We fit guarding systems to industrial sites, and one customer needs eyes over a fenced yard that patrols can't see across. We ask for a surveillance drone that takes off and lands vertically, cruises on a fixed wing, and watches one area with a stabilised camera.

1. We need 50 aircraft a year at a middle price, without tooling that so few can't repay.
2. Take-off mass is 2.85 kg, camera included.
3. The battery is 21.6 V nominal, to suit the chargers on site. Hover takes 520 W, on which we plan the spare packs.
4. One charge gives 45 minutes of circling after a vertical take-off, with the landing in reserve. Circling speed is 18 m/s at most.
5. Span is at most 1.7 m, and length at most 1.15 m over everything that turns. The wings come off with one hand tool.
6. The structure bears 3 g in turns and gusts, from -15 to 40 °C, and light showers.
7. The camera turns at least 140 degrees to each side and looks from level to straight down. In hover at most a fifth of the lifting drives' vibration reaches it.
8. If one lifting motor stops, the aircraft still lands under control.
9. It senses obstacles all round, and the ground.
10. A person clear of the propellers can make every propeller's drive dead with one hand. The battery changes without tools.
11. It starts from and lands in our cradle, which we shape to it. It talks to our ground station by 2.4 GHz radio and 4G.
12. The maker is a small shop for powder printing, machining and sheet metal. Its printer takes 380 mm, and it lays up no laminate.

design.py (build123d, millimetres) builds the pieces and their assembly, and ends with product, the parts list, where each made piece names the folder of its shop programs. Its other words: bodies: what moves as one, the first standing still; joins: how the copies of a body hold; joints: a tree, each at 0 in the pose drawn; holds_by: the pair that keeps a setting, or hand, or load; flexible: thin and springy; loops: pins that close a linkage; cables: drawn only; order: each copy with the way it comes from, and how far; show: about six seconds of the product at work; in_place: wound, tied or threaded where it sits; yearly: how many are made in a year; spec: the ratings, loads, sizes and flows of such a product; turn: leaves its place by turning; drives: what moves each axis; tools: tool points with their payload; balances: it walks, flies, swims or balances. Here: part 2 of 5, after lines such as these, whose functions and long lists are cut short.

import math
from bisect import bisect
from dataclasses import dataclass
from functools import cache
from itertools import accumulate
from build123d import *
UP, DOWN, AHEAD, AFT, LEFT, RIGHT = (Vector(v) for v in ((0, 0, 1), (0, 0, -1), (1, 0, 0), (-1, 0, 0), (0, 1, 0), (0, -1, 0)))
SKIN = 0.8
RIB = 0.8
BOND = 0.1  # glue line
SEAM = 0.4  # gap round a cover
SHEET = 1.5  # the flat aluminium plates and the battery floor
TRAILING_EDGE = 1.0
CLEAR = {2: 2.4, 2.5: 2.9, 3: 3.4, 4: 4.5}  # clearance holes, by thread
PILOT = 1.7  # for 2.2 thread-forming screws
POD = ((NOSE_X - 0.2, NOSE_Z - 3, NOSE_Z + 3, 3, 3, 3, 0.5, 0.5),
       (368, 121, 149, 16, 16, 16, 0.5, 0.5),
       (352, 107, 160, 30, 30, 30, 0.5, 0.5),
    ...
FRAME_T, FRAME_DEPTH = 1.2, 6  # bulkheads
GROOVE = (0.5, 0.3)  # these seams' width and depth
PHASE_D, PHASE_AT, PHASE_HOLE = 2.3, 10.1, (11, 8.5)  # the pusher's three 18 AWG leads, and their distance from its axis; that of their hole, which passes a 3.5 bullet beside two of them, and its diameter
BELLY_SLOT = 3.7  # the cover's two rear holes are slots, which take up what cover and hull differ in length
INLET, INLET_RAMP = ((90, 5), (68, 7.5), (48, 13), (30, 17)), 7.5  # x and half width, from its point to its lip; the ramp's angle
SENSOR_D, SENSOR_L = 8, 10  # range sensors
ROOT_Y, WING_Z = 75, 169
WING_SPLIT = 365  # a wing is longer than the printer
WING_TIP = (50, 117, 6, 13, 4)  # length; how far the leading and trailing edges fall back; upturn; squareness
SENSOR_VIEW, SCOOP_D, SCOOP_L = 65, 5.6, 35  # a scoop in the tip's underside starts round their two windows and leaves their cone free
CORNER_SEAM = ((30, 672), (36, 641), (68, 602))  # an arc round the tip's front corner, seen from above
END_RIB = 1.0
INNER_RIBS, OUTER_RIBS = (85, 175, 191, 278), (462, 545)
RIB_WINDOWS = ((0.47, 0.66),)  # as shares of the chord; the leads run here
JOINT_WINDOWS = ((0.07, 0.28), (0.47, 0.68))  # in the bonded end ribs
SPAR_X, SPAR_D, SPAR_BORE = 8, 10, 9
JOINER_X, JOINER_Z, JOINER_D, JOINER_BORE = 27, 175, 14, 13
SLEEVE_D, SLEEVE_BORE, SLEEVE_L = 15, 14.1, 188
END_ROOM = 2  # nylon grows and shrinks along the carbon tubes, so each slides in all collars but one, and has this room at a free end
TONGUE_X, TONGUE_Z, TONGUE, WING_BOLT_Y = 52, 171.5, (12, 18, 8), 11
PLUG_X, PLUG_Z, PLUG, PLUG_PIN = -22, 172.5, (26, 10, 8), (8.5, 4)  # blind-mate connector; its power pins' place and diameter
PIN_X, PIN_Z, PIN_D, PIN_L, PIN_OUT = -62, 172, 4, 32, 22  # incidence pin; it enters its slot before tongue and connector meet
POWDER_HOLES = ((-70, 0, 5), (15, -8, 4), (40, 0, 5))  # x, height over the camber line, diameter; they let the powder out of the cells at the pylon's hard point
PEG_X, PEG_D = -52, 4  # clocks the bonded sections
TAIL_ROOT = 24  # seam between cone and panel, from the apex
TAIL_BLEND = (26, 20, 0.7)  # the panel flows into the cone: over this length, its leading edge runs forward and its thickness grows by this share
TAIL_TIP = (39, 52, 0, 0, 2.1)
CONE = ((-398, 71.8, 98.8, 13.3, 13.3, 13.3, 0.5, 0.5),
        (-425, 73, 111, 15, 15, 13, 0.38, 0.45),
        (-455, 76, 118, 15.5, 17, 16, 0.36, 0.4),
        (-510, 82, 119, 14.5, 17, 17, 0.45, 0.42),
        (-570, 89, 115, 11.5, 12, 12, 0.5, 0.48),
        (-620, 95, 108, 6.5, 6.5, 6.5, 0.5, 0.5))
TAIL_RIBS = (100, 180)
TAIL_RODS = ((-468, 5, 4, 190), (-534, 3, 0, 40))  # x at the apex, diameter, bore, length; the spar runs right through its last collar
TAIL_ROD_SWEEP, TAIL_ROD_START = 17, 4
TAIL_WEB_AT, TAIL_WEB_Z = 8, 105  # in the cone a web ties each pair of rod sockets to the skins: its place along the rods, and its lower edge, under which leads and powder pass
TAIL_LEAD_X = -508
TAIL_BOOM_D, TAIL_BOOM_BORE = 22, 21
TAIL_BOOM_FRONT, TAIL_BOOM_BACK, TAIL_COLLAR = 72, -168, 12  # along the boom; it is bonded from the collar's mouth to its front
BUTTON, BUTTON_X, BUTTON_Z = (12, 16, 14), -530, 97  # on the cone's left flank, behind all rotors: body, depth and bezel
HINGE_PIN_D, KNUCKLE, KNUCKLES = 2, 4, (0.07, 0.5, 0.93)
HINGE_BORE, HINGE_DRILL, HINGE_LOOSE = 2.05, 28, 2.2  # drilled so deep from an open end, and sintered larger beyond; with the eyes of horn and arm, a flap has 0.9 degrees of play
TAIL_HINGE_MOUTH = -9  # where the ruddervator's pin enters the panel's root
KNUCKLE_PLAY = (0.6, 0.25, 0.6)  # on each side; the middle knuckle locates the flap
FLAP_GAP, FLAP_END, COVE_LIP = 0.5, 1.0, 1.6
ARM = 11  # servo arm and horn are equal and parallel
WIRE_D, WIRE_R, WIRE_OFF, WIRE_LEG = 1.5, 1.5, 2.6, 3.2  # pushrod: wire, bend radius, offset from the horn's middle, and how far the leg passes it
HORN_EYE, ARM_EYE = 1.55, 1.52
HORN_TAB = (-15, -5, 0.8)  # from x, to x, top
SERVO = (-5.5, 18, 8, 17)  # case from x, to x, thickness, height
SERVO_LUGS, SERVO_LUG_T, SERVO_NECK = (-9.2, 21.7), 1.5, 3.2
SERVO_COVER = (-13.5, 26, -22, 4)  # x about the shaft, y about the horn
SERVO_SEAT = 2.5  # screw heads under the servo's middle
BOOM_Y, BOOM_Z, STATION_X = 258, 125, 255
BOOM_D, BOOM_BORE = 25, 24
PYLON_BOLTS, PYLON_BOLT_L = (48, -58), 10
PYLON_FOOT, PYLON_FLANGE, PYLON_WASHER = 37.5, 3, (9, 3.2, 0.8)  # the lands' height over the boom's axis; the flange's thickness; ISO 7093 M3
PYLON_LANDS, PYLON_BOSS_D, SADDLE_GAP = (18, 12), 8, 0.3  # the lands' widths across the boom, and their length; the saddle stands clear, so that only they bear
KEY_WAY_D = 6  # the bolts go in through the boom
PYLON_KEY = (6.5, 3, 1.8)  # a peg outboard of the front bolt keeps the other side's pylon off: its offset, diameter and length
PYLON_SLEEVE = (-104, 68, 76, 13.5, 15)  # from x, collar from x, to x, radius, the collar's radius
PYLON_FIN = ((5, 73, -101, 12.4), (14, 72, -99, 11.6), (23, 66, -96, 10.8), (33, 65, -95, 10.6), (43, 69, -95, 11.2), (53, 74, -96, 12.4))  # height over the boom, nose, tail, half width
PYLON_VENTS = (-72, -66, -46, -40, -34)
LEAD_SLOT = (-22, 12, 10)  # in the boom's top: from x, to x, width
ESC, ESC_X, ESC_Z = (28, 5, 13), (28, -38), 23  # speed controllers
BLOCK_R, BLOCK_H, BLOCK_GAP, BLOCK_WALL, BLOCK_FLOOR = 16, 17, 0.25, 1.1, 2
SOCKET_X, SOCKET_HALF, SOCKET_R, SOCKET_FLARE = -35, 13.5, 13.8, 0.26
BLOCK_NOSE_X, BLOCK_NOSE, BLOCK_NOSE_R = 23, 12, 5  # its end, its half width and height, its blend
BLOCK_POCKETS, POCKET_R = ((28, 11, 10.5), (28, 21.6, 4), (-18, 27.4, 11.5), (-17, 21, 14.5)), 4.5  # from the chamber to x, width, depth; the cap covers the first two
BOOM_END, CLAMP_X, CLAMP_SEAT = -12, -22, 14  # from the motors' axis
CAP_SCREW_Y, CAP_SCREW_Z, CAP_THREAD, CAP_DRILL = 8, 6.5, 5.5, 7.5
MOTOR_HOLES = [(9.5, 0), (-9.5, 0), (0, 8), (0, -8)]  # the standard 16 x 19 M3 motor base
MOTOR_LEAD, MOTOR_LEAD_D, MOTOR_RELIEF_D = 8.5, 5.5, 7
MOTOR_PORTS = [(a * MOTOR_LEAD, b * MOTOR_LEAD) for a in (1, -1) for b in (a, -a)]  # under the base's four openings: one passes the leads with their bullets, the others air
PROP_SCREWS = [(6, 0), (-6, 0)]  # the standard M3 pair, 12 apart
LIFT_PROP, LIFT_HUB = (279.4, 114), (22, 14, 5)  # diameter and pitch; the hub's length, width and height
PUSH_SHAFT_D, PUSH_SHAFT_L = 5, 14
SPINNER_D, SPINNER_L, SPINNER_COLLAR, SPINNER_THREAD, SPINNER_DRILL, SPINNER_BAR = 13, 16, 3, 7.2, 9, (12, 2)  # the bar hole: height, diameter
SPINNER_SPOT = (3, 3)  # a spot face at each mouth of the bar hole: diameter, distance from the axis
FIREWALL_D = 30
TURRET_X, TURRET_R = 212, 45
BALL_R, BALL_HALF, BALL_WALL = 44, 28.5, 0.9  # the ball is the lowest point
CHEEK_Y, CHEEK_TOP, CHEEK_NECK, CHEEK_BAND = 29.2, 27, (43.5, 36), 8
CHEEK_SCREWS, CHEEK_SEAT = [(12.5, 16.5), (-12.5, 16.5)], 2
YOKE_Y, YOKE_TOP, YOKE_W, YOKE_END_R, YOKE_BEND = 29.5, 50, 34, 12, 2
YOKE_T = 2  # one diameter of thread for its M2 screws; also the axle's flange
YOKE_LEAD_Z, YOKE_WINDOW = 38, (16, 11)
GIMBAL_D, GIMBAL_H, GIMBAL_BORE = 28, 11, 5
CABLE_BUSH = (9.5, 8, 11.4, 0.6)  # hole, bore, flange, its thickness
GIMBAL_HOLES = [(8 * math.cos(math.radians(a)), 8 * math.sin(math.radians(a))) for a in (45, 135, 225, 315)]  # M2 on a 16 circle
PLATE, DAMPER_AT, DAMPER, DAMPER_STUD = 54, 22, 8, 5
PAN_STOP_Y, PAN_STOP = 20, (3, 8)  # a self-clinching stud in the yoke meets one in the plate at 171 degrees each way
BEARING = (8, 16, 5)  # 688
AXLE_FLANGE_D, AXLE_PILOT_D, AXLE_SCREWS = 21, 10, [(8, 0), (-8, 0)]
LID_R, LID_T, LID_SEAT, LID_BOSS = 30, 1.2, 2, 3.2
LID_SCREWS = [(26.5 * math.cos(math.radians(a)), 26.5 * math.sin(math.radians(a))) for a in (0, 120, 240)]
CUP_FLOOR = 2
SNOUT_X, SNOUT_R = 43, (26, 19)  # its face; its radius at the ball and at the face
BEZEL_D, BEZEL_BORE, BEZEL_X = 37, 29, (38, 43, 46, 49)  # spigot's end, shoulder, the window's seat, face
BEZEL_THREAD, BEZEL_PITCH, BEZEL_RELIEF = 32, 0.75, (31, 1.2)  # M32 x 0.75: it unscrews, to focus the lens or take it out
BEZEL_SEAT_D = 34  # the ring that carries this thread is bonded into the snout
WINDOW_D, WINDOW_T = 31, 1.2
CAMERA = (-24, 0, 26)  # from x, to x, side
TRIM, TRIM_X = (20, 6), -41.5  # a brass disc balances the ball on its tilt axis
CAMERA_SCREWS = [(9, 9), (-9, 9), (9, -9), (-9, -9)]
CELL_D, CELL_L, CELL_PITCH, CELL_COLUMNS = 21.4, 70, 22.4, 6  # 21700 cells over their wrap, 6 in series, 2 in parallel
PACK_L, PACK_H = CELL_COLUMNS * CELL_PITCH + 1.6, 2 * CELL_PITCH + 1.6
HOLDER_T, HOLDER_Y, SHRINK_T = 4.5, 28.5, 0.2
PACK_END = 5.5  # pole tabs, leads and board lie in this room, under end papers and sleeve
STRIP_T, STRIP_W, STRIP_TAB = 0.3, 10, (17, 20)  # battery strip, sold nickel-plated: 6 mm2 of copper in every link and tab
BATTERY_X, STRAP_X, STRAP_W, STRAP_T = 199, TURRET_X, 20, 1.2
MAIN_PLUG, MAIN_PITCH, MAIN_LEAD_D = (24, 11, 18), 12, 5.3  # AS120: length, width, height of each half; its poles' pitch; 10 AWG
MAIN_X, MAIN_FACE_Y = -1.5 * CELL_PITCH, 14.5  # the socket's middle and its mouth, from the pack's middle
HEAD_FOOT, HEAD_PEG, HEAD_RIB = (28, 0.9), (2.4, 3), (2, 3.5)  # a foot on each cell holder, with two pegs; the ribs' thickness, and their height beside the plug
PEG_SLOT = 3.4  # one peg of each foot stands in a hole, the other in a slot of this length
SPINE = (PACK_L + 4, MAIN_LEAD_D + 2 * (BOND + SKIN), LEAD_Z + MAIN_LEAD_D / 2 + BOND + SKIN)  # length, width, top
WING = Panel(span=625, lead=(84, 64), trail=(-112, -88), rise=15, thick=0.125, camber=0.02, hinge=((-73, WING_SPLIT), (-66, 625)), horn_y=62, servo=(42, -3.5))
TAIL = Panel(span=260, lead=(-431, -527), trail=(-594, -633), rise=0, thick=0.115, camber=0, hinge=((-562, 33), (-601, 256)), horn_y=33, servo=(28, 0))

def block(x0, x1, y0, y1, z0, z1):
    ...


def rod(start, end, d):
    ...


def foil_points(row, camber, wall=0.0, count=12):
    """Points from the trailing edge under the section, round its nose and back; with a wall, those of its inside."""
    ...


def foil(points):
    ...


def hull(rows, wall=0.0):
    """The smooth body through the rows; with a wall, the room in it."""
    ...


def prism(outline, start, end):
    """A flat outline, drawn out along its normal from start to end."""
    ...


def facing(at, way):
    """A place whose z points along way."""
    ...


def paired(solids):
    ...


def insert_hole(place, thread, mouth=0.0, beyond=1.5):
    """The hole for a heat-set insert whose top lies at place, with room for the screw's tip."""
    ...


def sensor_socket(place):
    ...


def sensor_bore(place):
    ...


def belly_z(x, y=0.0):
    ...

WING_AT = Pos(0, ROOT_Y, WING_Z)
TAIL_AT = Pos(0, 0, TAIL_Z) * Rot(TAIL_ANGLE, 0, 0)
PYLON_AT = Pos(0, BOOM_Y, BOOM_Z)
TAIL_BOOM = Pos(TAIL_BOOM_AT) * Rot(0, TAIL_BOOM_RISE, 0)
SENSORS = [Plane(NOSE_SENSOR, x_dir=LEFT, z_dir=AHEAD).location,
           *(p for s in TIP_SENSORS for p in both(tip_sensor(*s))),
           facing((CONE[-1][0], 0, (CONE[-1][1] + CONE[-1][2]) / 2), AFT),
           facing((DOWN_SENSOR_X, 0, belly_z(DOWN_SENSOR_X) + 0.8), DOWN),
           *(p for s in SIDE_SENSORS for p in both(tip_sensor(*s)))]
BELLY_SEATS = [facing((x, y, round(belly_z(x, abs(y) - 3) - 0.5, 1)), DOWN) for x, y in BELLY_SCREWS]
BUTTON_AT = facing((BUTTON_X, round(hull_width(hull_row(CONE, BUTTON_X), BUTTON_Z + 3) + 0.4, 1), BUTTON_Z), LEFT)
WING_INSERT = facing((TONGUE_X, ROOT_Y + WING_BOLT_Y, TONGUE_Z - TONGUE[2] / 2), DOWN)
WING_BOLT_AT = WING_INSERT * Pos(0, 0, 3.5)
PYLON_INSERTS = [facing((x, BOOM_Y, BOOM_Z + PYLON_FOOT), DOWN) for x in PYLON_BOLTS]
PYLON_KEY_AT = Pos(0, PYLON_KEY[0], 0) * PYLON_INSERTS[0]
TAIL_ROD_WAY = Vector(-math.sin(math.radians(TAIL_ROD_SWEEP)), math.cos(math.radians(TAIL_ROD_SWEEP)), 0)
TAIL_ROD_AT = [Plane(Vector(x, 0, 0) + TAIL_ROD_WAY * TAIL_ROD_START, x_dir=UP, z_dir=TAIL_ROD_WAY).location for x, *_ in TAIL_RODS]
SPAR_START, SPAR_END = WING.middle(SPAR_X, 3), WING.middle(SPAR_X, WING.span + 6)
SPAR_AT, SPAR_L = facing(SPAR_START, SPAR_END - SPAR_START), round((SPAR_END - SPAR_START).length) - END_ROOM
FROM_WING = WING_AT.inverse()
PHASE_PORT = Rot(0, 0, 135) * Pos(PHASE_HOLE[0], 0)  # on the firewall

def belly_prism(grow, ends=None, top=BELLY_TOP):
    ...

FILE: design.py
def inlet(wall, past):
    """The room of the belly's inlet, run on past its lip; with a wall, the body round it."""
    (point_x, point_y), (lip_x, lip_y) = INLET[0], INLET[-1]
    with BuildSketch() as plan:
        with BuildLine():
            for side in (1, -1):
                Spline(*[(x, side * (y + wall)) for x, y in INLET], tangents=((-1, 0.08 * side), (-1, 0)))
                Line((lip_x, side * (lip_y + wall)), (lip_x - past, side * (lip_y + wall)))
            Line((point_x, point_y + wall), (point_x, -point_y - wall))
            Line((lip_x - past, lip_y + wall), (lip_x - past, -lip_y - wall))
        make_face()
    ramp = Pos(point_x, 0, belly_z(point_x) - 0.3 + 1.1 * wall) * Rot(0, INLET_RAMP, 0)
    return prism(plan.sketch, 50, 90) & ramp * block(-100, 10, -30, 30, -40, 0)


def make_belly_cover():
    with BuildPart() as room:
        add(hull(POD, SKIN))
        add([sensor_socket(SENSORS[6]), inlet(SKIN, 3).cut(inlet(0, 5))], mode=Mode.SUBTRACT)
    with BuildPart() as cover:
        add([hull(POD) & belly_prism(-SEAM), *(p * rod((0, 0, 0), (0, 0, -5), 7) for p in BELLY_SEATS)])
        add(room.part, mode=Mode.SUBTRACT)
        add([*sensor_bore(SENSORS[6]), *(p * rod((0, 0, 1), (0, 0, -6), CLEAR[2.5]) for p in BELLY_SEATS[:2])], mode=Mode.SUBTRACT)
        with BuildSketch(*[Plane(p.position) for p in BELLY_SEATS[2:]]):
            SlotOverall(BELLY_SLOT, CLEAR[2.5])
        extrude(amount=6, mode=Mode.SUBTRACT)
        add(inlet(0, 1), mode=Mode.SUBTRACT)
    return cover.part


# ---- Wing and tail

def rib_windows(panel, y, windows, rim=2.5):
    _, lead, trail, _, _ = panel.row(y)
    with BuildSketch(Plane.XZ) as holes:
        for shares in windows:
            front, back = (lead - u * (lead - trail) for u in shares)
            centre = panel.middle((front + back) / 2, y)
            with Locations((centre.X, centre.Z)):
                SlotOverall(front - back, min(2 * (min(panel.half(front - 2, y), panel.half(back + 2, y)) - rim), front - back - 1))
    return [prism(face, y - 2, y + 2) for face in holes.sketch.faces()]


def rib(panel, y, windows):
    """A rib with its windows, to be taken out of a panel's room."""
    _, lead, trail, rise, _ = panel.row(y)
    return block(trail - 5, lead + 5, y - RIB / 2, y + RIB / 2, rise - 25, rise + 25).cut(*rib_windows(panel, y, windows))


def on_spar(y0, y1, d):
    return SPAR_AT * rod((0, 0, y0 - SPAR_START.Y), (0, 0, y1 - SPAR_START.Y), d)


def spar_seat(y0, y1):
    """A collar round the spar, tied to both skins by a web."""
    return on_spar(y0, y1, SPAR_D + 2).fuse(block(SPAR_X - RIB, SPAR_X + RIB, y0 + 0.5, y1 - 0.5, -20, 40))


def peg(y, before, after, d):
    at = WING.middle(PEG_X, y)
    return rod(at + RIGHT * before, at + LEFT * after, d)


def corner_seam(body, width, depth):
    """What the seam round the tip's corner takes from a body's upper and lower face."""
    with BuildSketch() as plan:
        with BuildLine():
            ThreePointArc(*CORNER_SEAM)
        trace(line_width=width)
    return [prism(plan.sketch, 0, 40).cut(Pos(0, 0, dz) * body) for dz in (depth, -depth)]


def hinge_radius(panel, y):
    at = (panel.frame * Pos(0, y, 0)).position
    return panel.half(at.X, at.Y)


def flap_chord(panel, y):
    at, ahead = (panel.frame * Pos(0, y, 0)).position, Plane(panel.frame).x_dir
    slope = (panel.trail[1] - panel.trail[0]) / panel.span
    return (at.X - panel.row(at.Y)[2]) / (ahead.X - slope * ahead.Y)


def flap_body(panel, y0, y1, wall=0.0):
    """A round nose about the hinge and a wedge behind it; with a wall, the room in it."""
    outlines = []
    for y in (y0, y1):
        radius, chord = hinge_radius(panel, y), flap_chord(panel, y)
        lean = (radius - TRAILING_EDGE / 2) / chord
        r = radius - wall
        end, edge = (-(r - 0.4) / lean, 0.4) if wall else (-chord, TRAILING_EDGE / 2)
        top, bottom = ((-r * lean, y, s * r * math.sqrt(1 - lean**2)) for s in (1, -1))
        outlines.append(Wire([Edge.make_three_point_arc(top, (r, y, 0), bottom), *Wire.make_polygon([bottom, (end, y, -edge), (end, y, edge), top], close=False).edges()]))
    return Solid.make_loft(outlines, ruled=True)


def knuckles(panel):
    return [round(share * panel.hinge_length) for share in KNUCKLES]


def cove(panel, y0, y1, wall=0.0):
    """What the flap takes from its panel, less the knuckles; with a wall, what the room loses."""
    rings = [Wire.make_circle(hinge_radius(panel, y) + FLAP_GAP + wall, Plane.XZ.offset(-y)) for y in (y0, (y0 + y1) / 2, y1)]
    with BuildPart() as cut:
        add([block(-60, COVE_LIP + wall, y0, y1, -20, 20), Solid.make_loft(rings)])
        for y in knuckles(panel) if not wall else ():
            with BuildSketch(Plane.XZ.offset(-y)):
                with Locations((4, 0)):
                    SlotCenterToCenter(8, 2 * hinge_radius(panel, y) - 0.6)
            extrude(amount=KNUCKLE / 2, both=True, mode=Mode.SUBTRACT)
        if not wall:
            add([rod((0, 2 * TAIL_HINGE_MOUTH if panel is TAIL else y0, 0), (0, y1, 0), HINGE_BORE), rod((0, HINGE_DRILL, 0), (0, y1 - (panel is WING) * HINGE_DRILL - 1, 0), HINGE_LOOSE)])
    return panel.frame * cut.part


def servo_place(panel):
    return Plane((panel.servo[0], panel.horn_y - SERVO_NECK, panel.servo[1]), x_dir=AHEAD, z_dir=LEFT).location


def lug_places(panel, z):
    """Places on the axes of the servo's two screws, z over its middle, facing down."""
    return [facing((panel.servo[0] + x, panel.horn_y - SERVO_NECK - SERVO[3] / 2, panel.servo[1] + z), DOWN) for x in SERVO_LUGS]


def servo_opening(panel, grow=0.0):
    x0, x1, y0, y1 = SERVO_COVER
    with BuildSketch() as plan:
        with Locations((panel.servo[0] + (x0 + x1) / 2, panel.horn_y + (y0 + y1) / 2)):
            RectangleRounded(x1 - x0 + 2 * grow, y1 - y0 + 2 * grow, 2 + grow)
    return panel.frame * prism(plan.sketch, -25, panel.servo[1])


def servo_posts(panel):
    return [panel.frame * p * rod((0, 0, 0), (0, 0, -20), 6.4) for p in lug_places(panel, SERVO_LUG_T / 2)]


def servo_cuts(panel):
    return [servo_opening(panel), *(h for p in lug_places(panel, SERVO_LUG_T / 2) for h in insert_hole(panel.frame * p, 2, 0, 0.6))]


def pylon_lands(grow, z0, z1):
    """The two lands that carry a pylon, in its axes."""
    with BuildSketch() as plan:
        for x, width in zip(PYLON_BOLTS, PYLON_LANDS):
            with Locations((x, 0)):
                SlotOverall(width + 2 * grow, PYLON_BOSS_D + 2 * grow, rotation=90)
    return [prism(face, z0, z1) for face in plan.sketch.faces()]


@cache
def make_inner_wing():
    """From the root to the aileron: takes the joiner's sleeve, the connector and the pylon's bolts."""
    tongue_w, tongue_l, tongue_h = TONGUE
    sleeve, pin, tongue, plug = (Pos(x, 0, z - WING_Z) for x, z in ((JOINER_X, JOINER_Z), (PIN_X, PIN_Z), (TONGUE_X, TONGUE_Z), (PLUG_X, PLUG_Z)))
    hard, pin_in, sleeve_in = INNER_RIBS[1:3], PIN_L - PIN_OUT, SLEEVE_L + END_ROOM
    nose_window, bearings = ((0.05, 0.17),), ((0, 10), (hard[0] - 1, sleeve_in + 1.5))
    with BuildPart() as room:
        add(WING.body(END_RIB, WING_SPLIT - END_RIB, SKIN))
        add([rib(WING, y, RIB_WINDOWS + (nose_window if y not in hard else ((0.03, 0.12),))) for y in INNER_RIBS], mode=Mode.SUBTRACT)
        add([*(spar_seat(a, b) for a, b in bearings), *(spar_seat(y - 2, y + 2) for y in INNER_RIBS if y not in hard), spar_seat(WING_SPLIT - 6, WING_SPLIT),
             *(sleeve * rod((0, a, 0), (0, b, 0), SLEEVE_D + 2) for a, b in (*bearings, (INNER_RIBS[0] - 2, INNER_RIBS[0] + 2))),
             *(sleeve * block(SPAR_X - JOINER_X, 0, a + 0.3, b - 0.3, -4, 4) for a, b in bearings),  # solid bridges take the spar's bending over to the sleeve
             pin * rod((0, 0, 0), (0, pin_in + 1, 0), PIN_D + 3), peg(WING_SPLIT, 3, 0, PEG_D + 2),
             tongue * block(-tongue_w / 2 - 1.2, tongue_w / 2 + 1.2, 0, tongue_l + 1.5, -tongue_h / 2 - 1.2, tongue_h / 2 + 1.2), FROM_WING * WING_INSERT * rod((0, 0, 0), (0, 0, 12), 10.4),
             plug * block(-PLUG[0] / 2 - 1, PLUG[0] / 2 + 1, 0, PLUG[1] + 1, -PLUG[2] / 2 - 1, PLUG[2] / 2 + 1),
             *(FROM_WING * p * rod((0, 0, 12), (0, 0, -30), PYLON_BOSS_D - 0.5) for p in PYLON_INSERTS), *(block(x - 0.6, x + 0.6, *hard, -20, 30) for x in PYLON_BOLTS)], mode=Mode.SUBTRACT)
        add([rod(WING.middle(x, hard[0] - 2) + UP * z, WING.middle(x, hard[1] + 2) + UP * z, d) for x, z, d in POWDER_HOLES])
    with BuildPart() as wing:
        add([WING.body(0, WING_SPLIT), peg(WING_SPLIT, 1, 3, PEG_D), *(FROM_WING * PYLON_AT * land for land in pylon_lands(0, PYLON_FOOT, PYLON_FOOT + 10)),  # they also locate the pylon
             FROM_WING * PYLON_KEY_AT * rod((0, 0, PYLON_KEY[2]), (0, 0, -1), PYLON_KEY[1])])
        add(room.part, mode=Mode.SUBTRACT)
        add([on_spar(SPAR_START.Y - END_ROOM, WING_SPLIT + 1, SPAR_D + 2 * BOND), sleeve * rod((0, -1, 0), (0, sleeve_in, 0), SLEEVE_D + 2 * BOND), pin * rod((0, -1, 0), (0, pin_in, 0), PIN_D + BOND),
             tongue * block(-tongue_w / 2 - 0.4, tongue_w / 2 + 0.4, -1, tongue_l + 0.5, -tongue_h / 2 - 0.2, tongue_h / 2 + 0.4),  # the bolt takes up the play under the tongue
             FROM_WING * WING_BOLT_AT * rod((0, 0, 0), (0, 0, 8), 8.2), FROM_WING * WING_BOLT_AT * rod((0, 0, 1), (0, 0, -5), CLEAR[4]),
             plug * block(-PLUG[0] / 2 - BOND, PLUG[0] / 2 + BOND, -1, PLUG[1], -PLUG[2] / 2 - BOND, PLUG[2] / 2 + BOND),
             plug * block(-PLUG[0] / 2 + 1, PLUG[0] / 2 - 1, 1, PLUG[1] + 2, -PLUG[2] / 2 + 1, PLUG[2] / 2 - 1),
             *(h for p in PYLON_INSERTS for h in insert_hole(FROM_WING * p, 3, 1, 2)),
             *rib_windows(WING, WING_SPLIT, JOINT_WINDOWS), rod(WING.middle(-46, 0) + RIGHT * 2, WING.middle(-46, 0) + LEFT * 2, 9)], mode=Mode.SUBTRACT)  # for the leads and the powder
        with BuildSketch():  # the leads go down into the pylon here
            with Locations((PLUG_X + 2, BOOM_Y - ROOT_Y)):
                RectangleRounded(32, 12, 3)
        extrude(amount=8, both=True, mode=Mode.SUBTRACT)
    return wing.part


@cache
def make_outer_wing():
    length = WING.hinge_length
    with BuildPart() as room:
        add(WING.body(WING_SPLIT + END_RIB, WING.span - END_RIB, SKIN))
        add([cove(WING, -5, length + 5, SKIN), *servo_posts(WING), *(rib(WING, y, RIB_WINDOWS + ((0.06, 0.26),)) for y in OUTER_RIBS),
             spar_seat(WING_SPLIT, WING_SPLIT + 6), *(spar_seat(y - 2, y + 2) for y in OUTER_RIBS), spar_seat(WING.span - 4, WING.span),
             peg(WING_SPLIT, 0, 3, PEG_D + 2), peg(WING.span, 3, 0, PEG_D + 2)], mode=Mode.SUBTRACT)
        for backing in corner_seam(WING.body(WING_SPLIT, WING.span + 1, SKIN), GROOVE[0] + 1.4, 2 * GROOVE[1]):
            add(backing, mode=Mode.SUBTRACT)
    with BuildPart() as wing:
        add([WING.body(WING_SPLIT, WING.span), peg(WING.span, 1, 3, PEG_D)])
        add(room.part, mode=Mode.SUBTRACT)
        add(cove(WING, -5, length + 5), mode=Mode.SUBTRACT)
        add([*servo_cuts(WING), on_spar(WING_SPLIT - 1, WING.span + 1, SPAR_D + 2 * BOND), peg(WING_SPLIT, 1, 4, PEG_D + 2 * BOND),
             *(hole for y in (WING_SPLIT, WING.span) for hole in rib_windows(WING, y, JOINT_WINDOWS))], mode=Mode.SUBTRACT)
        for groove in corner_seam(WING.body(WING_SPLIT, WING.span + 1), *GROOVE):
            add(groove, mode=Mode.SUBTRACT)
    return wing.part


@cache
def make_wing_tip():
    """Carries two range sensors in blisters of its underside, and guides the aileron's pin."""
    eyes, hinge = [FROM_WING * p for p in SENSORS[1:5:2]], WING.frame * Pos(0, WING.hinge_length, 0)
    blisters = [p * rod((0, 0, -SENSOR_L - 1.2), (0, 0, 0), SENSOR_D + 2.4) for p in eyes]
    spread = SCOOP_L * math.tan(math.radians(SENSOR_VIEW / 2))
    scoops, scoop_walls = ([p * Pos(0, 0, -wall) * Solid.make_cone(r, r + spread, SCOOP_L) for p in eyes] for r, wall in ((SCOOP_D / 2, 0), (SCOOP_D / 2 + 0.6, 1)))
    with BuildPart() as room:
        add(WING.tip(WING_TIP, SKIN))
        add([block(-120, 100, WING.span - 1, WING.span + END_RIB, -20, 50), on_spar(WING.span, SPAR_END.Y + 1.5, SPAR_D + 2), peg(WING.span, 0, 3, PEG_D + 2),
             *(sensor_socket(p) for p in eyes), *scoop_walls, hinge * block(-30, HINGE_PIN_D, -2, WING_TIP[0], -20, 20)], mode=Mode.SUBTRACT)
        for backing in corner_seam(WING.tip(WING_TIP, SKIN), GROOVE[0] + 1.4, GROOVE[1]):
            add(backing, mode=Mode.SUBTRACT)
    with BuildPart() as tip:
        add([WING.tip(WING_TIP), *blisters])
        add(room.part, mode=Mode.SUBTRACT)
        add([on_spar(WING.span - 1, SPAR_END.Y + 0.5, SPAR_D + 2 * BOND), peg(WING.span, 1, 4, PEG_D + 2 * BOND), *rib_windows(WING, WING.span, JOINT_WINDOWS),
             *(h for p in eyes for h in sensor_bore(p)), hinge * rod((0, -2, 0), (0, WING_TIP[0], 0), HINGE_PIN_D + 2 * BOND)], mode=Mode.SUBTRACT)
        for cut in (*scoops, *corner_seam(WING.tip(WING_TIP), *GROOVE)):
            add(cut, mode=Mode.SUBTRACT)
    return tip.part


def on_tail_rod(k, y0, y1, grow):
    return TAIL_ROD_AT[k] * rod((0, 0, y0 / TAIL_ROD_WAY.Y - TAIL_ROD_START), (0, 0, y1 / TAIL_ROD_WAY.Y - TAIL_ROD_START), TAIL_RODS[k][1] + grow)


def tail_rod_seat(k, y0, y1):
    """A collar round a tail rod, tied to both skins by a web."""
    start, end = (y / TAIL_ROD_WAY.Y - TAIL_ROD_START for y in (y0, y1))
    web = TAIL_RODS[k][1] / 3
    return on_tail_rod(k, y0, y1, 2.4).fuse(TAIL_ROD_AT[k] * block(-20, 20, -web, web, start + 0.5, end - 0.5))


def tail_rod_bores():
    return [p * rod((0, 0, 0), (0, 0, length + 0.5), d + 2 * BOND) for p, (_, d, _, length) in zip(TAIL_ROD_AT, TAIL_RODS)]


def tail_lead_hole():
    return rod((TAIL_LEAD_X, TAIL_ROOT - 3, 0), (TAIL_LEAD_X, TAIL_ROOT + 3, 0), 8)

@cache
def make_tail_panel():
    length = TAIL.hinge_length
    with BuildPart() as room:
        add([TAIL.body(TAIL_ROOT + END_RIB, TAIL.span - RIB / 2, SKIN), TAIL.tip(TAIL_TIP, SKIN) & block(-700, 0, TAIL.span + RIB / 2, 400, -20, 20)])
        add([rod((x, TAIL.span - 2, 0), (x, TAIL.span + 2, 0), 6) for x in (-550, -570)])
        add([cove(TAIL, -30, length + SKIN, SKIN), *servo_posts(TAIL), *(rib(TAIL, y, ((0.4, 0.62),)) for y in TAIL_RIBS),
             tail_rod_seat(0, TAIL_ROOT - 2, TAIL_ROOT + 8), *(tail_rod_seat(0, y - 3, y + 3) for y in TAIL_RIBS), tail_rod_seat(1, TAIL_ROOT - 2, TAIL_RODS[1][3] + 4)], mode=Mode.SUBTRACT)
    with BuildPart() as panel:
        add([TAIL.body(TAIL_ROOT, TAIL.span), TAIL.tip(TAIL_TIP)])
        add(room.part, mode=Mode.SUBTRACT)
        add(cove(TAIL, 0, length), mode=Mode.SUBTRACT)
        add([*servo_cuts(TAIL), *tail_rod_bores(), tail_lead_hole()], mode=Mode.SUBTRACT)
    return panel.part


def tail_blend(wall=0.0):
    """The left panel's stub, which flows from the root seam into the cone; with a wall, the room in it."""
    length, ahead, fuller = TAIL_BLEND
    outlines = []
    for t in (0, 0.2, 0.4, 0.6, 0.8, 1):
        y, lead, trail, rise, thick = TAIL.row(TAIL_ROOT - t * length)
        outlines.append(foil(foil_points((y, lead + ahead * t**3, trail, rise, thick * (1 + fuller * t**3) * (lead - trail) / (lead + ahead * t**3 - trail)), 0, wall * (1 + t))))
    stub = TAIL_AT * (Solid.make_loft(outlines) & block(-700, 0, -9, TAIL_ROOT - (END_RIB if wall else -1), -30, 30))
    return stub & block(-700, 0, 0, 60, 0, 200)


def make_tail_cone():
    """Joins the boom and the two panels, and carries the arming button."""
    sockets = [TAIL_AT * on_tail_rod(k, TAIL_ROD_START - 2, TAIL_ROOT + 2, 2) for k in range(len(TAIL_RODS))]
    webs = [Pos(x + TAIL_ROD_WAY.X * TAIL_WEB_AT, 0, 0) * block(-FRAME_T / 2, FRAME_T / 2, -30, 30, TAIL_WEB_Z, 140) for x, *_ in TAIL_RODS]
    button_pad = BUTTON_AT * rod((0, 0, 0), (0, 0, -6), BUTTON[2] + 0.6)
    with BuildPart() as room:
        add([hull(CONE, SKIN), *paired([tail_blend(SKIN)])])
        add([*paired(sockets), *webs, TAIL_BOOM * rod((TAIL_BOOM_BACK - 1.5, 0, 0), (-100, 0, 0), TAIL_BOOM_D + 2.4), block(CONE[0][0] - 4, -380, -30, 30, 50, 130),
             block(-640, CONE[-1][0] + SENSOR_L + 1.2, -30, 30, 50, 130), button_pad, *map(sensor_socket, SENSORS[9:])], mode=Mode.SUBTRACT)
    with BuildPart() as cone:
        add([hull(CONE), *paired([tail_blend()]), button_pad])
        add(room.part, mode=Mode.SUBTRACT)
        add([*paired([TAIL_AT * hole for hole in (*tail_rod_bores(), tail_lead_hole())]), *(h for p in (SENSORS[5], *SENSORS[9:]) for h in sensor_bore(p)),
             BUTTON_AT * rod((0, 0, 0), (0, 0, 3), BUTTON[2] + 0.6), BUTTON_AT * rod((0, 0, 1), (0, 0, -8), BUTTON[0] + 2 * BOND),
             TAIL_BOOM * rod((TAIL_BOOM_BACK, 0, 0), (-100, 0, 0), TAIL_BOOM_D + 2 * BOND), TAIL_BOOM * rod((TAIL_BOOM_BACK - 2, 0, 0), (-100, 0, 0), TAIL_BOOM_D - 4)], mode=Mode.SUBTRACT)
    return cone.part


def flap_ends(panel):
    """Where a flap begins and ends along its hinge: a swept hinge needs more room where the wing's sections meet it square."""
    room = 1.5 * FLAP_END if panel is WING else FLAP_END / 2
    return room, panel.hinge_length - room


def make_flap(panel):
    start, end = flap_ends(panel)
    slots = [(y, KNUCKLE / 2 + play) for y, play in zip(knuckles(panel), KNUCKLE_PLAY)]
    deep = hinge_radius(panel, 0) + 0.2
    with BuildPart() as room:
        add(flap_body(panel, start - 1, end + 1, SKIN))
        add([*(block(-deep - SKIN, 10, y - slot - 1.5, y + slot + 1.5, -10, 10) for y, slot in slots),
             block(HORN_TAB[0] - 1, HORN_TAB[1] + 1, panel.horn_y - 2, panel.horn_y + 2, -10, 10)], mode=Mode.SUBTRACT)
    with BuildPart() as flap:
        add(flap_body(panel, start, end))
        add(room.part, mode=Mode.SUBTRACT)
        add([*(block(-deep, 10, y - slot, y + slot, -10, 10) for y, slot in slots), rod((0, start, 0), (0, end, 0), HINGE_BORE), rod((0, HINGE_DRILL, 0), (0, end - HINGE_DRILL, 0), HINGE_LOOSE),
             block(HORN_TAB[0] - BOND, HORN_TAB[1] + BOND, panel.horn_y - SHEET / 2 - BOND, panel.horn_y + SHEET / 2 + BOND, -10, HORN_TAB[2])], mode=Mode.SUBTRACT)
    return flap.part


@cache
def make_aileron():
    return make_flap(WING)


@cache
def make_ruddervator():
    return make_flap(TAIL)


def make_servo_cover(panel):
    """A piece of the lower skin; its two pillars clamp the servo's lugs."""
    y = (panel.frame * Pos(0, panel.horn_y, 0)).position.Y
    local = panel.frame.inverse()
    pillars = [p * rod((0, 0, 0), (0, 0, 20), 6.4) for p in lug_places(panel, -SERVO_LUG_T / 2)]
    with BuildPart() as cover:
        add(local * (panel.body(y - 30, y + 30) & servo_opening(panel, -0.2)))
        add((local * panel.body(y - 31, y + 31, SKIN)).cut(*pillars), mode=Mode.SUBTRACT)
        add([*(p * rod((0, 0, 0), (0, 0, 20), 4.6) for p in lug_places(panel, -SERVO_SEAT)), *(p * rod((0, 0, -3), (0, 0, 1), CLEAR[2]) for p in lug_places(panel, -SERVO_SEAT))], mode=Mode.SUBTRACT)
        with BuildSketch():  # the arm's slot
            with Locations((panel.servo[0], panel.horn_y)):
                RectangleRounded(14, 3, 1)
        extrude(amount=-20, mode=Mode.SUBTRACT)
    return cover.part


@cache
def make_wing_servo_cover():
    return make_servo_cover(WING)


@cache
def make_tail_servo_cover():
    return make_servo_cover(TAIL)


def make_horn():
    back, front, top = HORN_TAB
    with BuildPart() as horn:
        with BuildSketch(Plane.XZ) as side:
            Polygon((back, top), (back, -4.5), (-1.5, -ARM - 2.7), (2.7, -ARM - 2.7), (2.7, -ARM + 2), (front, -5.5), (front, top), align=None)
            fillet([v for v in side.vertices() if v.Y < -ARM + 3], 2.2)
            with Locations((0, -ARM)):
                Circle(HORN_EYE / 2, mode=Mode.SUBTRACT)
        extrude(amount=SHEET / 2, both=True)
    return horn.part


def pushrod_length(panel):
    return math.hypot(*panel.servo)


def make_pushrod(panel):
    length, leg = pushrod_length(panel), WIRE_OFF + WIRE_LEG
    with BuildPart() as wire:
        with BuildLine(Plane.XZ) as path:
            FilletPolyline((0, -leg), (0, 0), (length, 0), (length, -leg), radius=WIRE_R)
        with BuildSketch(Plane.XY.offset(-leg)):
            Circle(WIRE_D / 2)
        sweep(path=path.line)
    return wire.part


def make_aileron_pushrod():
    return make_pushrod(WING)


def make_ruddervator_pushrod():
    return make_pushrod(TAIL)


# ---- Lift booms

def fin_outline(z, nose, tail, half, wall=0.0):
    """The pylon's streamlined section; with a wall, its inside."""
    length = nose - tail - 2
    side = []
    for k in range(11):
        u = (1 - math.cos(k * math.pi / 10)) / 2 * (0.97 if wall else 1)
        at, behind = (Vector(nose - t * length, half * math.sqrt(1 - max(1 - t / 0.13, 0) ** 2) * (1 - 0.93 * max((t - 0.5) / 0.5, 0) ** 2.2), z) for t in (u, u + 1e-6))
        side.append(at + UP.cross(behind - at).normalized() * wall * (1 + 0.3 * (u < 0.05)))
    halves = [Edge.make_spline([(p.X, s * p.Y * bool(k), z) for k, p in enumerate(side)], [(0, 0.85 * s * half, 0), (-1, -0.3 * s, 0)], parameters=list(range(len(side))), scale=False) for s in (1, -1)]
    return Wire([*halves, Edge.make_line(halves[0] @ 1, halves[1] @ 1)])


@cache
def make_pylon():
    """Holds the boom under the wing, and houses four speed controllers."""
    back, collar, front, radius, collar_radius = PYLON_SLEEVE
    seat, (washer_d, _, washer_t) = PYLON_FOOT - PYLON_FLANGE, PYLON_WASHER
    with BuildPart() as nests:  # each washer slides in under its flange, from the pylon's middle
        for x in PYLON_BOLTS:
            with BuildSketch(Plane.XY.offset(seat)):
                with Locations((x - math.copysign(2, x), 0)):
                    SlotCenterToCenter(4, washer_d + 0.4)
            extrude(amount=-washer_t - 0.4)
    with BuildPart() as room:
        add(Solid.make_loft([fin_outline(*row, SKIN) for row in PYLON_FIN]))
        add([rod((back, 0, 0), (front, 0, 0), 2 * radius - 0.2), *(rod((x, 0, z), (x, 0, PYLON_FOOT - 1), d) for x in PYLON_BOLTS for z, d in ((0, KEY_WAY_D + 2 * SKIN), (seat - washer_t, washer_d + 2))),
             *(block(x - washer_d / 2 - 1.2, x + washer_d / 2 + 1.2, -20, 20, seat, PYLON_FOOT) for x in PYLON_BOLTS), *pylon_lands(1.1, PYLON_FOOT - 1, 60),
             *(block(x - 0.5, x + 0.5, -20, 20, ESC_Z + 2, 60) for x in PYLON_BOLTS),  # cross webs spread each bolt's load into both flanks
             *(block(x - ESC[0] / 2, x + ESC[0] / 2, -0.5, 0.5, 0, ESC_Z + ESC[2] / 2) for x in ESC_X)], mode=Mode.SUBTRACT)
    with BuildPart() as pylon:
        with BuildSketch():
            Polygon((back, 0), (back, radius), (collar - 5, radius), (collar, collar_radius), (front - 1, collar_radius), (front, collar_radius - 1), (front, 0), align=None)
        revolve(axis=Axis.X)
        add(Solid.make_loft([fin_outline(*row) for row in PYLON_FIN]))
        add(room.part, mode=Mode.SUBTRACT)
        add([PYLON_AT.inverse() * WING_AT * Pos(0, 0, -SADDLE_GAP) * WING.body(BOOM_Y - ROOT_Y - 30, BOOM_Y - ROOT_Y + 30), block(back, -70, -20, 20, 49.5, 60)], mode=Mode.SUBTRACT)
        add([rod((back - 1, 0, 0), (front + 1, 0, 0), BOOM_D + 2 * BOND), lead_slot(radius + 1),
             *(rod((x, 0, -collar_radius), (x, 0, z), d) for x in PYLON_BOLTS for z, d in ((seat - washer_t, KEY_WAY_D), (60, CLEAR[3]))), *nests.part.solids(),
             *pylon_lands(0.2, PYLON_FOOT, 60), PYLON_AT.inverse() * PYLON_KEY_AT * rod((0, 0, PYLON_KEY[2] + 0.4), (0, 0, -1), PYLON_KEY[1] + 0.6)], mode=Mode.SUBTRACT)
        with BuildSketch(Plane.XZ):  # cooling slots
            with Locations(*[(x, ESC_Z + 12) for x in PYLON_VENTS]):
                SlotOverall(9, 2.5, rotation=90)
        extrude(amount=15, both=True, mode=Mode.SUBTRACT)
    return pylon.part


def lead_slot(height):
    with BuildSketch() as plan:
        with Locations(((LEAD_SLOT[0] + LEAD_SLOT[1]) / 2, 0)):
            RectangleRounded(LEAD_SLOT[1] - LEAD_SLOT[0], LEAD_SLOT[2], 3)
    return prism(plan.sketch, 0, height)


def motor_holes(leads, lead_d, screw_d=CLEAR[3]):
    with BuildSketch() as holes:
        Circle(MOTOR_RELIEF_D / 2)
        with Locations(*MOTOR_HOLES):
            Circle(screw_d / 2)
        with Locations(*leads):
            Circle(lead_d / 2)
    return holes.sketch


def block_outline(nose=True):
    """A motor block seen along the motors' axis: socket, column and nose."""
    reach = math.hypot(SOCKET_X, SOCKET_HALF)
    turn = math.atan2(SOCKET_HALF, SOCKET_X) - math.acos(BLOCK_R / reach)
    touch_x, touch_y = BLOCK_R * math.cos(turn), BLOCK_R * math.sin(turn)
    with BuildSketch() as plan:
        with BuildLine():
            Polyline((touch_x, touch_y), (SOCKET_X, SOCKET_HALF), (SOCKET_X, -SOCKET_HALF), (touch_x, -touch_y))
            ThreePointArc((touch_x, -touch_y), (BLOCK_R, 0), (touch_x, touch_y))
        make_face()
        if nose:
            Rectangle(BLOCK_NOSE_X, 2 * BLOCK_NOSE, align=(Align.MIN, Align.CENTER))
            fillet([v for v in plan.vertices() if 0 < v.X < BLOCK_R], BLOCK_NOSE_R)
    return plan.sketch


def make_block_half(tapped):
    """Half a motor block: z = 0 is the boom's axis, and the motor stands on its flat back."""
    cone_end = BLOCK_NOSE_X + 1
    with BuildPart() as half:
        with BuildSketch(Plane.XY.offset(BLOCK_GAP)):
            add(block_outline(nose=False))
        extrude(amount=BLOCK_H - BLOCK_GAP)
        with BuildSketch():  # the socket flares from the boom
            Polygon((SOCKET_X, 0), (SOCKET_X, SOCKET_R), (cone_end, SOCKET_R + SOCKET_FLARE * (cone_end - SOCKET_X)), (cone_end, 0), align=None)
        revolve(axis=Axis.X, mode=Mode.INTERSECT)
        with BuildSketch(Plane.XY.offset(BLOCK_GAP)):  # the nose is lower than the column
            add(block_outline())
            with Locations((BLOCK_R / 4, 0)):
                Rectangle(-2 * SOCKET_X, 3 * BLOCK_R, align=(Align.MAX, Align.CENTER), mode=Mode.SUBTRACT)
        extrude(amount=BLOCK_NOSE - BLOCK_GAP)
        with BuildSketch():
            Circle(BLOCK_R - BLOCK_WALL)
        extrude(amount=BLOCK_H - BLOCK_FLOOR, mode=Mode.SUBTRACT)
        for x, width, depth in BLOCK_POCKETS:
            with BuildSketch():
                with Locations((x / 2, 0)):
                    RectangleRounded(abs(x), width, POCKET_R)
            extrude(amount=depth, mode=Mode.SUBTRACT)
        with BuildSketch(Plane.YZ):
            Circle(BOOM_D / 2)
        extrude(amount=SOCKET_X, mode=Mode.SUBTRACT)
        with BuildSketch(Plane.XY.offset(BLOCK_H)):
            add(motor_holes(MOTOR_PORTS, MOTOR_LEAD_D))
        extrude(amount=-BLOCK_FLOOR, mode=Mode.SUBTRACT)
        with Locations((CLAMP_X, 0, BLOCK_H)):
            if tapped:
                Hole(1.5, BLOCK_H)
            else:
                CounterBoreHole(CLEAR[3] / 2, 3, BLOCK_H - CLAMP_SEAT, BLOCK_H)
        with Locations(Plane.YZ.offset(BLOCK_NOSE_X)):
            with Locations((CAP_SCREW_Y, CAP_SCREW_Z), (-CAP_SCREW_Y, CAP_SCREW_Z)):
                Hole(1.25, CAP_THREAD)
                Hole(2.05 / 2, CAP_DRILL)
    return half.part


def make_upper_block():
    return make_block_half(tapped=True)


def make_lower_block():
    return make_block_half(tapped=False)


def make_end_cap():
    with BuildPart() as cap:
        with BuildSketch():
            RectangleRounded(2 * BLOCK_NOSE, 2 * BLOCK_NOSE, 2)
            with GridLocations(2 * CAP_SCREW_Y, 2 * CAP_SCREW_Z, 2, 2):
                Circle(CLEAR[2.5] / 2, mode=Mode.SUBTRACT)
        extrude(amount=SHEET)
    return cap.part


def make_prop_plate():
    with BuildPart() as plate:
        with BuildSketch():
            SlotOverall(LIFT_HUB[0] - 1, 9)
            with Locations(*PROP_SCREWS):
                Circle(CLEAR[3] / 2, mode=Mode.SUBTRACT)
        extrude(amount=SHEET)
    return plate.part


def make_firewall():
    with BuildPart() as wall:
        with BuildSketch():
            Circle(FIREWALL_D / 2)
            add(motor_holes([PHASE_PORT], PHASE_HOLE[1]), mode=Mode.SUBTRACT)
            with Locations(PHASE_PORT):  # the leads' hole is open to the rim
                Rectangle(PHASE_HOLE[1], PHASE_HOLE[1], align=(Align.MIN, Align.CENTER), mode=Mode.SUBTRACT)
        extrude(amount=SHEET)
    return wall.part


def spinner_profile():
    """The nut's flank, as (radius, z): a collar, then an arc through a middle point to a small flat."""
    return (SPINNER_D / 2, SPINNER_COLLAR), (4.9, 10.5), (1, SPINNER_L)


def make_spinner():
    start, middle, end = spinner_profile()
    with BuildPart() as nut:
        with BuildSketch(Plane.XZ):
            with BuildLine():
                Polyline(end, (0, SPINNER_L), (0, 0), (SPINNER_D / 2, 0), start)
                ThreePointArc(start, middle, end)
            make_face()
        revolve(axis=Axis.Z)
        with Locations(facing((0, 0, 0), DOWN)):
            Hole(PUSH_SHAFT_D / 2, SPINNER_THREAD)
            Hole(2.1, SPINNER_DRILL)
        with Locations(*[facing(way * SPINNER_D / 2 + UP * SPINNER_BAR[0], way) for way in (AHEAD, AFT)]):
            CounterBoreHole(SPINNER_BAR[1] / 2, SPINNER_SPOT[0] / 2, SPINNER_D / 2 - SPINNER_SPOT[1], SPINNER_D)
    return nut.part


# ---- Turret

def make_turret_plate():
    with BuildPart() as plate:
        with BuildSketch():
            RectangleRounded(PLATE, PLATE, 5)
            Circle(CABLE_BUSH[0] / 2, mode=Mode.SUBTRACT)
            with Locations(*GIMBAL_HOLES):
                Circle(CLEAR[2] / 2, mode=Mode.SUBTRACT)
            with Locations((0, 19)):
                SlotOverall(30, 9, mode=Mode.SUBTRACT)
            with Locations((-10, -19), (10, -19)):
                Circle(4.5, mode=Mode.SUBTRACT)
            with Locations((0, -PAN_STOP_Y)):
                Circle(PAN_STOP[0] / 2, mode=Mode.SUBTRACT)
            with Locations((-19, 0)):
                SlotOverall(30, 9, rotation=90, mode=Mode.SUBTRACT)
        extrude(amount=SHEET)
        with GridLocations(2 * DAMPER_AT, 2 * DAMPER_AT, 2, 2):
            Hole(CLEAR[2.5] / 2)
    return plate.part


def yoke_arm():
    """An arm of the yoke seen from the side, from the tilt axis up past the bend."""
    with BuildSketch() as side:
        Circle(YOKE_END_R)
        Polygon((-YOKE_END_R, 0), (YOKE_END_R, 0), (YOKE_W / 2, 12), (YOKE_W / 2, YOKE_TOP + YOKE_T), (-YOKE_W / 2, YOKE_TOP + YOKE_T), (-YOKE_W / 2, 12), align=None)
        with Locations((0, YOKE_LEAD_Z - 4)):
            RectangleRounded(YOKE_WINDOW[0] + 4, YOKE_WINDOW[0] + 2, 4, mode=Mode.SUBTRACT)
    return side.sketch


def make_yoke():
    outer = YOKE_Y + YOKE_T
    with BuildPart() as yoke:
        with BuildSketch(Plane.YZ) as section:
            Polygon((-outer, -YOKE_END_R), (-YOKE_Y, -YOKE_END_R), (-YOKE_Y, YOKE_TOP), (YOKE_Y, YOKE_TOP), (YOKE_Y, -YOKE_END_R), (outer, -YOKE_END_R), (outer, YOKE_TOP + YOKE_T), (-outer, YOKE_TOP + YOKE_T), align=None)
            fillet(section.vertices().group_by(Axis.Y)[-1], YOKE_BEND + YOKE_T)
            fillet([v for v in section.vertices() if abs(v.Y - YOKE_TOP) < 0.01], YOKE_BEND)
        extrude(amount=YOKE_W / 2, both=True)
        with BuildSketch(Plane.XZ):
            add(yoke_arm())
        extrude(amount=outer, both=True, mode=Mode.INTERSECT)
        for plane in (Plane.XY.offset(YOKE_TOP + YOKE_T), Plane.XZ.offset(-YOKE_Y)):  # the two motors
            with Locations(plane):
                Hole(CABLE_BUSH[0] / 2, YOKE_T)
                with Locations(*GIMBAL_HOLES):
                    Hole(CLEAR[2] / 2, YOKE_T)
        with Locations((0, PAN_STOP_Y, YOKE_TOP + YOKE_T)):
            Hole(PAN_STOP[0] / 2, YOKE_T)
        with Locations(Plane.XZ.offset(outer)):  # the axle
            Hole(AXLE_PILOT_D / 2, YOKE_T)
            with Locations(*AXLE_SCREWS):
                Hole(1, YOKE_T)
            with Locations(*CHEEK_SCREWS):
                Hole(1)
    return yoke.part


def cheek_body(wall=0.0):
    r, (neck, top) = TURRET_R - wall, CHEEK_NECK
    with BuildPart() as body:
        with BuildSketch(Plane.YZ):
            with BuildLine():
                CenterArc((0, 0), r, -90, 90)
                Polyline((r, 0), (r, CHEEK_TOP - wall / 2), (neck - wall, CHEEK_TOP + 1.5 - wall / 2), (neck - wall, top + wall), (0, top + wall), (0, -r))
            make_face()
        revolve(axis=Axis.Z)
    return body.part


@cache
def make_cheek():
    """The left half of the turret's housing."""
    outer = YOKE_Y + YOKE_T
    with BuildPart() as room:
        add(cheek_body(BALL_WALL))
        add([block(-50, 50, CHEEK_Y, CHEEK_Y + BALL_WALL, -50, 50), *(rod((x, outer, z), (x, 50, z), 6.4) for x, z in CHEEK_SCREWS)], mode=Mode.SUBTRACT)
        add(block(-YOKE_W / 2 - 0.5, YOKE_W / 2 + 0.5, CHEEK_Y - 1, outer, -YOKE_END_R - 3, CHEEK_NECK[1] + BALL_WALL))
    with BuildPart() as cheek:
        add(cheek_body() & block(-50, 50, BOND, 50, -50, 50))
        add(room.part, mode=Mode.SUBTRACT)
        with BuildSketch(Plane.YZ) as window:  # open to the lens in front, with round corners
            Rectangle(2 * CHEEK_Y, 2 * (CHEEK_NECK[1] - 2.5))
            fillet(window.vertices().group_by(Axis.Y)[-1], 9)
        extrude(amount=50, mode=Mode.SUBTRACT)
        add([block(-50, 50, -1, CHEEK_Y, -50, CHEEK_BAND), block(0, 50, -1, CHEEK_Y - 9, 0, 50)], mode=Mode.SUBTRACT)
        add([h for x, z in CHEEK_SCREWS for h in (rod((x, outer + CHEEK_SEAT, z), (x, 50, z), 4.6), rod((x, outer, z), (x, 50, z), CLEAR[2]))], mode=Mode.SUBTRACT)
    return cheek.part


def ball_body(wall=0.0):
    r, foot, mouth = BALL_R - wall, SNOUT_R[0] - wall, (SNOUT_X - 4 * wall, SNOUT_R[1] + 2 * wall)
    shoulder = (math.sqrt(r**2 - foot**2), foot)
    with BuildPart() as body:
        with BuildSketch():
            with BuildLine():
                ThreePointArc((-r, 0), (0, r), shoulder)
                Polyline(shoulder, mouth, (mouth[0], 0), (-r, 0))
            make_face()
        revolve(axis=Axis.X)
        add(block(-50, 50, -BALL_HALF + wall, BALL_HALF - wall, -50, 50), mode=Mode.INTERSECT)
    return body.part


def make_ball():
    """The camera's drum, open on the right; the tilt motor lies in a cup of its left wall."""
    floor, lid = YOKE_Y - GIMBAL_H, -BALL_HALF + LID_BOSS
    with BuildPart() as room:
        add(ball_body(BALL_WALL))
        add([rod((0, floor - CUP_FLOOR, 0), (0, 40, 0), GIMBAL_D + 3), *(rod((x, lid, z), (x, lid + 6.5, z), 5.5) for x, z in LID_SCREWS),
             *(Rot(0, -math.degrees(math.atan2(z, x)), 0) * block(math.hypot(x, z), 50, lid, lid + 6.5, -0.8, 0.8) for x, z in LID_SCREWS),
             rod((BEZEL_X[0] - 1, 0, 0), (50, 0, 0), BEZEL_SEAT_D + 4), rod((TRIM_X + 2.5, 0, 0), (-50, 0, 0), TRIM[0] + 2.2)], mode=Mode.SUBTRACT)
    with BuildPart() as ball:
        add(ball_body())
        add(room.part, mode=Mode.SUBTRACT)
        add([rod((0, floor, 0), (0, 40, 0), GIMBAL_D + 1.2), rod((0, -40, 0), (0, -BALL_HALF + 2, 0), 2 * LID_R), rod((BEZEL_X[0] - 2, 0, 0), (50, 0, 0), BEZEL_THREAD + 0.4),
             rod((BEZEL_X[0], 0, 0), (50, 0, 0), BEZEL_SEAT_D + 2 * BOND), rod((TRIM_X, 0, 0), (TRIM_X + 5, 0, 0), TRIM[0] + 2 * BOND),
             *(rod((x, floor - 3, z), (x, floor + 1, z), CLEAR[2]) for x, z in GIMBAL_HOLES), *(rod((x, lid, z), (x, lid + 7, z), PILOT) for x, z in LID_SCREWS)], mode=Mode.SUBTRACT)
    return ball.part


def make_ball_lid():
    """Closes the drum, holds the tilt bearing and carries the camera."""
    back, _, side = CAMERA
    face = Plane.XZ.offset(BALL_HALF)
    with BuildPart() as lid:
        with BuildSketch(face):
            Circle(LID_R - 0.15)
        extrude(amount=-LID_T)
        with BuildSketch(face):
            with Locations(*LID_SCREWS):
                Circle(3.1)
        extrude(amount=-LID_BOSS)
        with BuildSketch(face):
            Circle(BEARING[1] / 2 + 1.5)
        extrude(amount=-BEARING[2] - 1)
        with BuildSketch():  # the camera's wall, and two webs that brace it
            Polygon((back - 2, -BALL_HALF + 0.5), (back, -BALL_HALF + 0.5), (back, side / 2), (back - 2, side / 2), align=None)
        extrude(amount=side / 2, both=True)
        for z in (-side / 2, side / 2 - 1.2):
            with BuildSketch(Plane.XY.offset(z)):
                Polygon((back, -BALL_HALF + 0.5), (back + 14, -BALL_HALF + 0.5), (back, -side / 2 - 0.5), align=None)
            extrude(amount=1.2)
        with Locations(face):
            CounterBoreHole(BEARING[1] / 2 - 0.9, BEARING[1] / 2 + 0.02, BEARING[2], BEARING[2] + 1)
            with Locations(*LID_SCREWS):
                CounterBoreHole(CLEAR[2] / 2, 2.25, LID_SEAT, LID_BOSS)
        with Locations(Plane.YZ.offset(back)):
            with Locations(*CAMERA_SCREWS):
                Hole(CLEAR[2] / 2, 2)
    return lid.part


def bezel_profile():
    """(radius, z) round the ring; z = 0 is its shoulder."""
    spigot, shoulder, seat, face = (x - BEZEL_X[1] for x in BEZEL_X)
    r, small, bore, glass = BEZEL_D / 2, BEZEL_THREAD / 2, BEZEL_BORE / 2, WINDOW_D / 2 + 0.05
    relief = [(small, -BEZEL_RELIEF[1]), (BEZEL_RELIEF[0] / 2, -BEZEL_RELIEF[1]), (BEZEL_RELIEF[0] / 2, shoulder)]
    return [(bore, spigot), (small - 0.5, spigot), (small, spigot + 0.5), *relief, (r, shoulder), (r, face - 1), (r - 1, face), (glass + 0.6, face), (glass, face - 0.6), (glass, seat), (bore, seat)]


def make_trim_weight():
    with BuildPart() as weight:
        with BuildSketch():
            Circle(TRIM[0] / 2)
        extrude(amount=TRIM[1])
    return weight.part


def make_bezel():
    with BuildPart() as bezel:
        with BuildSketch(Plane.XZ):
            Polygon(*bezel_profile(), align=None)
        revolve(axis=Axis.Z)
    return bezel.part


def make_bezel_seat():
    with BuildPart() as seat:
        with BuildSketch():
            Circle(BEZEL_SEAT_D / 2)
            Circle(BEZEL_THREAD / 2, mode=Mode.SUBTRACT)
        extrude(amount=BEZEL_X[0] - BEZEL_X[1])
    return seat.part


def axle_profile():
    """(radius, z) round the hollow axle; z = 0 is the flange's seat."""
    shoulder = YOKE_Y + YOKE_T - BALL_HALF
    end, journal, pilot = shoulder + BEARING[2], BEARING[0] / 2 - 0.005, AXLE_PILOT_D / 2 - 0.05
    return [(GIMBAL_BORE / 2, -YOKE_T), (AXLE_FLANGE_D / 2, -YOKE_T), (AXLE_FLANGE_D / 2, 0), (pilot, 0), (pilot, shoulder), (journal, shoulder), (journal, end - 0.4), (journal - 0.4, end), (GIMBAL_BORE / 2, end)]


def make_axle():
    with BuildPart() as axle:
        with BuildSketch(Plane.XZ):
            Polygon(*axle_profile(), align=None)
        revolve(axis=Axis.Z)
        with Locations(*AXLE_SCREWS):
            Hole(CLEAR[2] / 2, YOKE_T)
    return axle.part


# ---- Battery and avionics

CELL_SPOTS = [((k - (CELL_COLUMNS - 1) / 2) * CELL_PITCH, PACK_H / 2 + layer * CELL_PITCH / 2) for k in range(CELL_COLUMNS) for layer in (-1, 1)]


def make_cell_holder():
    with BuildPart() as holder:
        with BuildSketch():
            RectangleRounded(PACK_L, PACK_H, (CELL_PITCH + 1.6) / 2)
            with GridLocations(PACK_L + PACK_END - 4, CELL_PITCH + 5, 2, 2):  # lugs, which bear on the battery's stops
                Rectangle(PACK_END + 4, 3)
            with GridLocations(CELL_PITCH, CELL_PITCH, CELL_COLUMNS, 2):
                Circle(CELL_D / 2 + BOND, mode=Mode.SUBTRACT)
            with GridLocations(CELL_PITCH, 0, CELL_COLUMNS - 1, 1):
                Circle(4, mode=Mode.SUBTRACT)
        extrude(amount=HOLDER_T)
        for side in (1, -1):  # for the head's pegs; the two holders face opposite ways
            with BuildSketch(Plane((MAIN_X, side * PACK_H / 2, HOLDER_T / 2), x_dir=AHEAD, z_dir=LEFT * side)):
                with Locations((-CELL_PITCH / 2, 0)):
                    Circle(HEAD_PEG[0] / 2 + BOND)
                with Locations((CELL_PITCH / 2, 0)):
                    SlotOverall(PEG_SLOT, HEAD_PEG[0] + 2 * BOND)
            extrude(amount=-HEAD_PEG[1] - 0.3, mode=Mode.SUBTRACT)
    return holder.part

def make_battery_head():
    """Holds the pack's socket, covers its leads and bears the strap; it stands on both cell holders."""
    length, width, height = MAIN_PLUG
    spine_l, spine_w, spine_top = SPINE
    base, foot_y, back = PACK_H + SHRINK_T, HOLDER_Y + HOLDER_T / 2, MAIN_FACE_Y - height - BOND
    roof, half, mouth = base + 1 + width + BOND, length / 2 + BOND, MAIN_FACE_Y - 2.5
    with BuildPart() as head:
        with BuildSketch(Plane.XZ) as side:
            with Locations((0, base)):
                Rectangle(spine_l, spine_top - base, align=(Align.CENTER, Align.MIN))
            fillet(side.vertices().group_by(Axis.Y)[-1], 6)
        extrude(amount=spine_w / 2, both=True)
        add(block(MAIN_X - half - 1, MAIN_X + half + 1, back - 1.2, mouth, base, roof + 1))
        with BuildSketch(*[Plane.YZ.offset(MAIN_X + way * (half + HEAD_RIB[0] / 2)) for way in (1, -1)]):  # low beside the plug, so that fingers reach its ends
            Polygon((-foot_y, base), (foot_y, base), (foot_y, base + 1.5), (mouth, base + HEAD_RIB[1]), (mouth, roof - 2), (back - 1.2, roof - 2), (-foot_y, base + 1.5), align=None)
        extrude(amount=HEAD_RIB[0] / 2, both=True)
        with BuildSketch(*[Plane.YZ.offset(STRAP_X - BATTERY_X + way * STRAP_W / 3) for way in (1, -1)]):  # two gables carry the strap
            add(strap_outline())
            with Locations((0, base)):
                Rectangle(2 * foot_y, PACK_H, align=(Align.CENTER, Align.MIN), mode=Mode.INTERSECT)
        extrude(amount=0.5, both=True)
        with BuildSketch(Plane.XY.offset(PACK_H)):
            with Locations((MAIN_X, foot_y), (MAIN_X, -foot_y)):
                Rectangle(HEAD_FOOT[0], HOLDER_T)
        extrude(amount=HEAD_FOOT[1])
        with BuildSketch(Plane.XY.offset(PACK_H)):
            with Locations((MAIN_X, 0)):
                with GridLocations(CELL_PITCH, 2 * foot_y, 2, 2):
                    Circle(HEAD_PEG[0] / 2)
        extrude(amount=-HEAD_PEG[1])
        chamfer(head.edges().group_by(Axis.Z)[0], 0.3)
        with BuildSketch(Plane.XZ) as way:  # the leads' channel and the socket's pocket are open below
            with Locations((0, PACK_H)):
                Rectangle(spine_l - 2 * SKIN, spine_top - SKIN - PACK_H, align=(Align.CENTER, Align.MIN))
            fillet(way.vertices().group_by(Axis.Y)[-1], 6 - SKIN)
        extrude(amount=spine_w / 2 - SKIN, both=True, mode=Mode.SUBTRACT)
        add(block(MAIN_X - half, MAIN_X + half, back, mouth + 1, PACK_H, roof), mode=Mode.SUBTRACT)
    return head.part


def strap_outline():
    """The inside of the strap, across the pack: under the floor, up the pack's sides and over the head's spine."""
    side, low, eave = CELL_L / 2 + STRIP_T + SHRINK_T, -SHRINK_T - SHEET, PACK_H + SHRINK_T
    half = [(side, low), (side, eave), (SPINE[1] / 2, SPINE[2])]
    with BuildSketch() as outline:
        Polygon(*half, *[(-y, z) for y, z in half[::-1]], align=None)
    return outline.sketch


def make_bus_strip():
    """Joins two parallel pairs in series."""
    with BuildPart() as strip:
        with BuildSketch():
            RectangleRounded(CELL_PITCH + STRIP_W, CELL_PITCH + STRIP_W, 3)
            RectangleRounded(CELL_PITCH - STRIP_W, CELL_PITCH - STRIP_W, 2, mode=Mode.SUBTRACT)
        extrude(amount=STRIP_T)
    return strip.part


def make_end_strip():
    """A pole of the pack, with a tab for its lead."""
    with BuildPart() as strip:
        with BuildSketch():
            RectangleRounded(STRIP_W, CELL_PITCH + STRIP_W, 3)
            with Locations((STRIP_TAB[0] / 2, 0)):
                RectangleRounded(*STRIP_TAB, 2)
        extrude(amount=STRIP_T)
    return strip.part
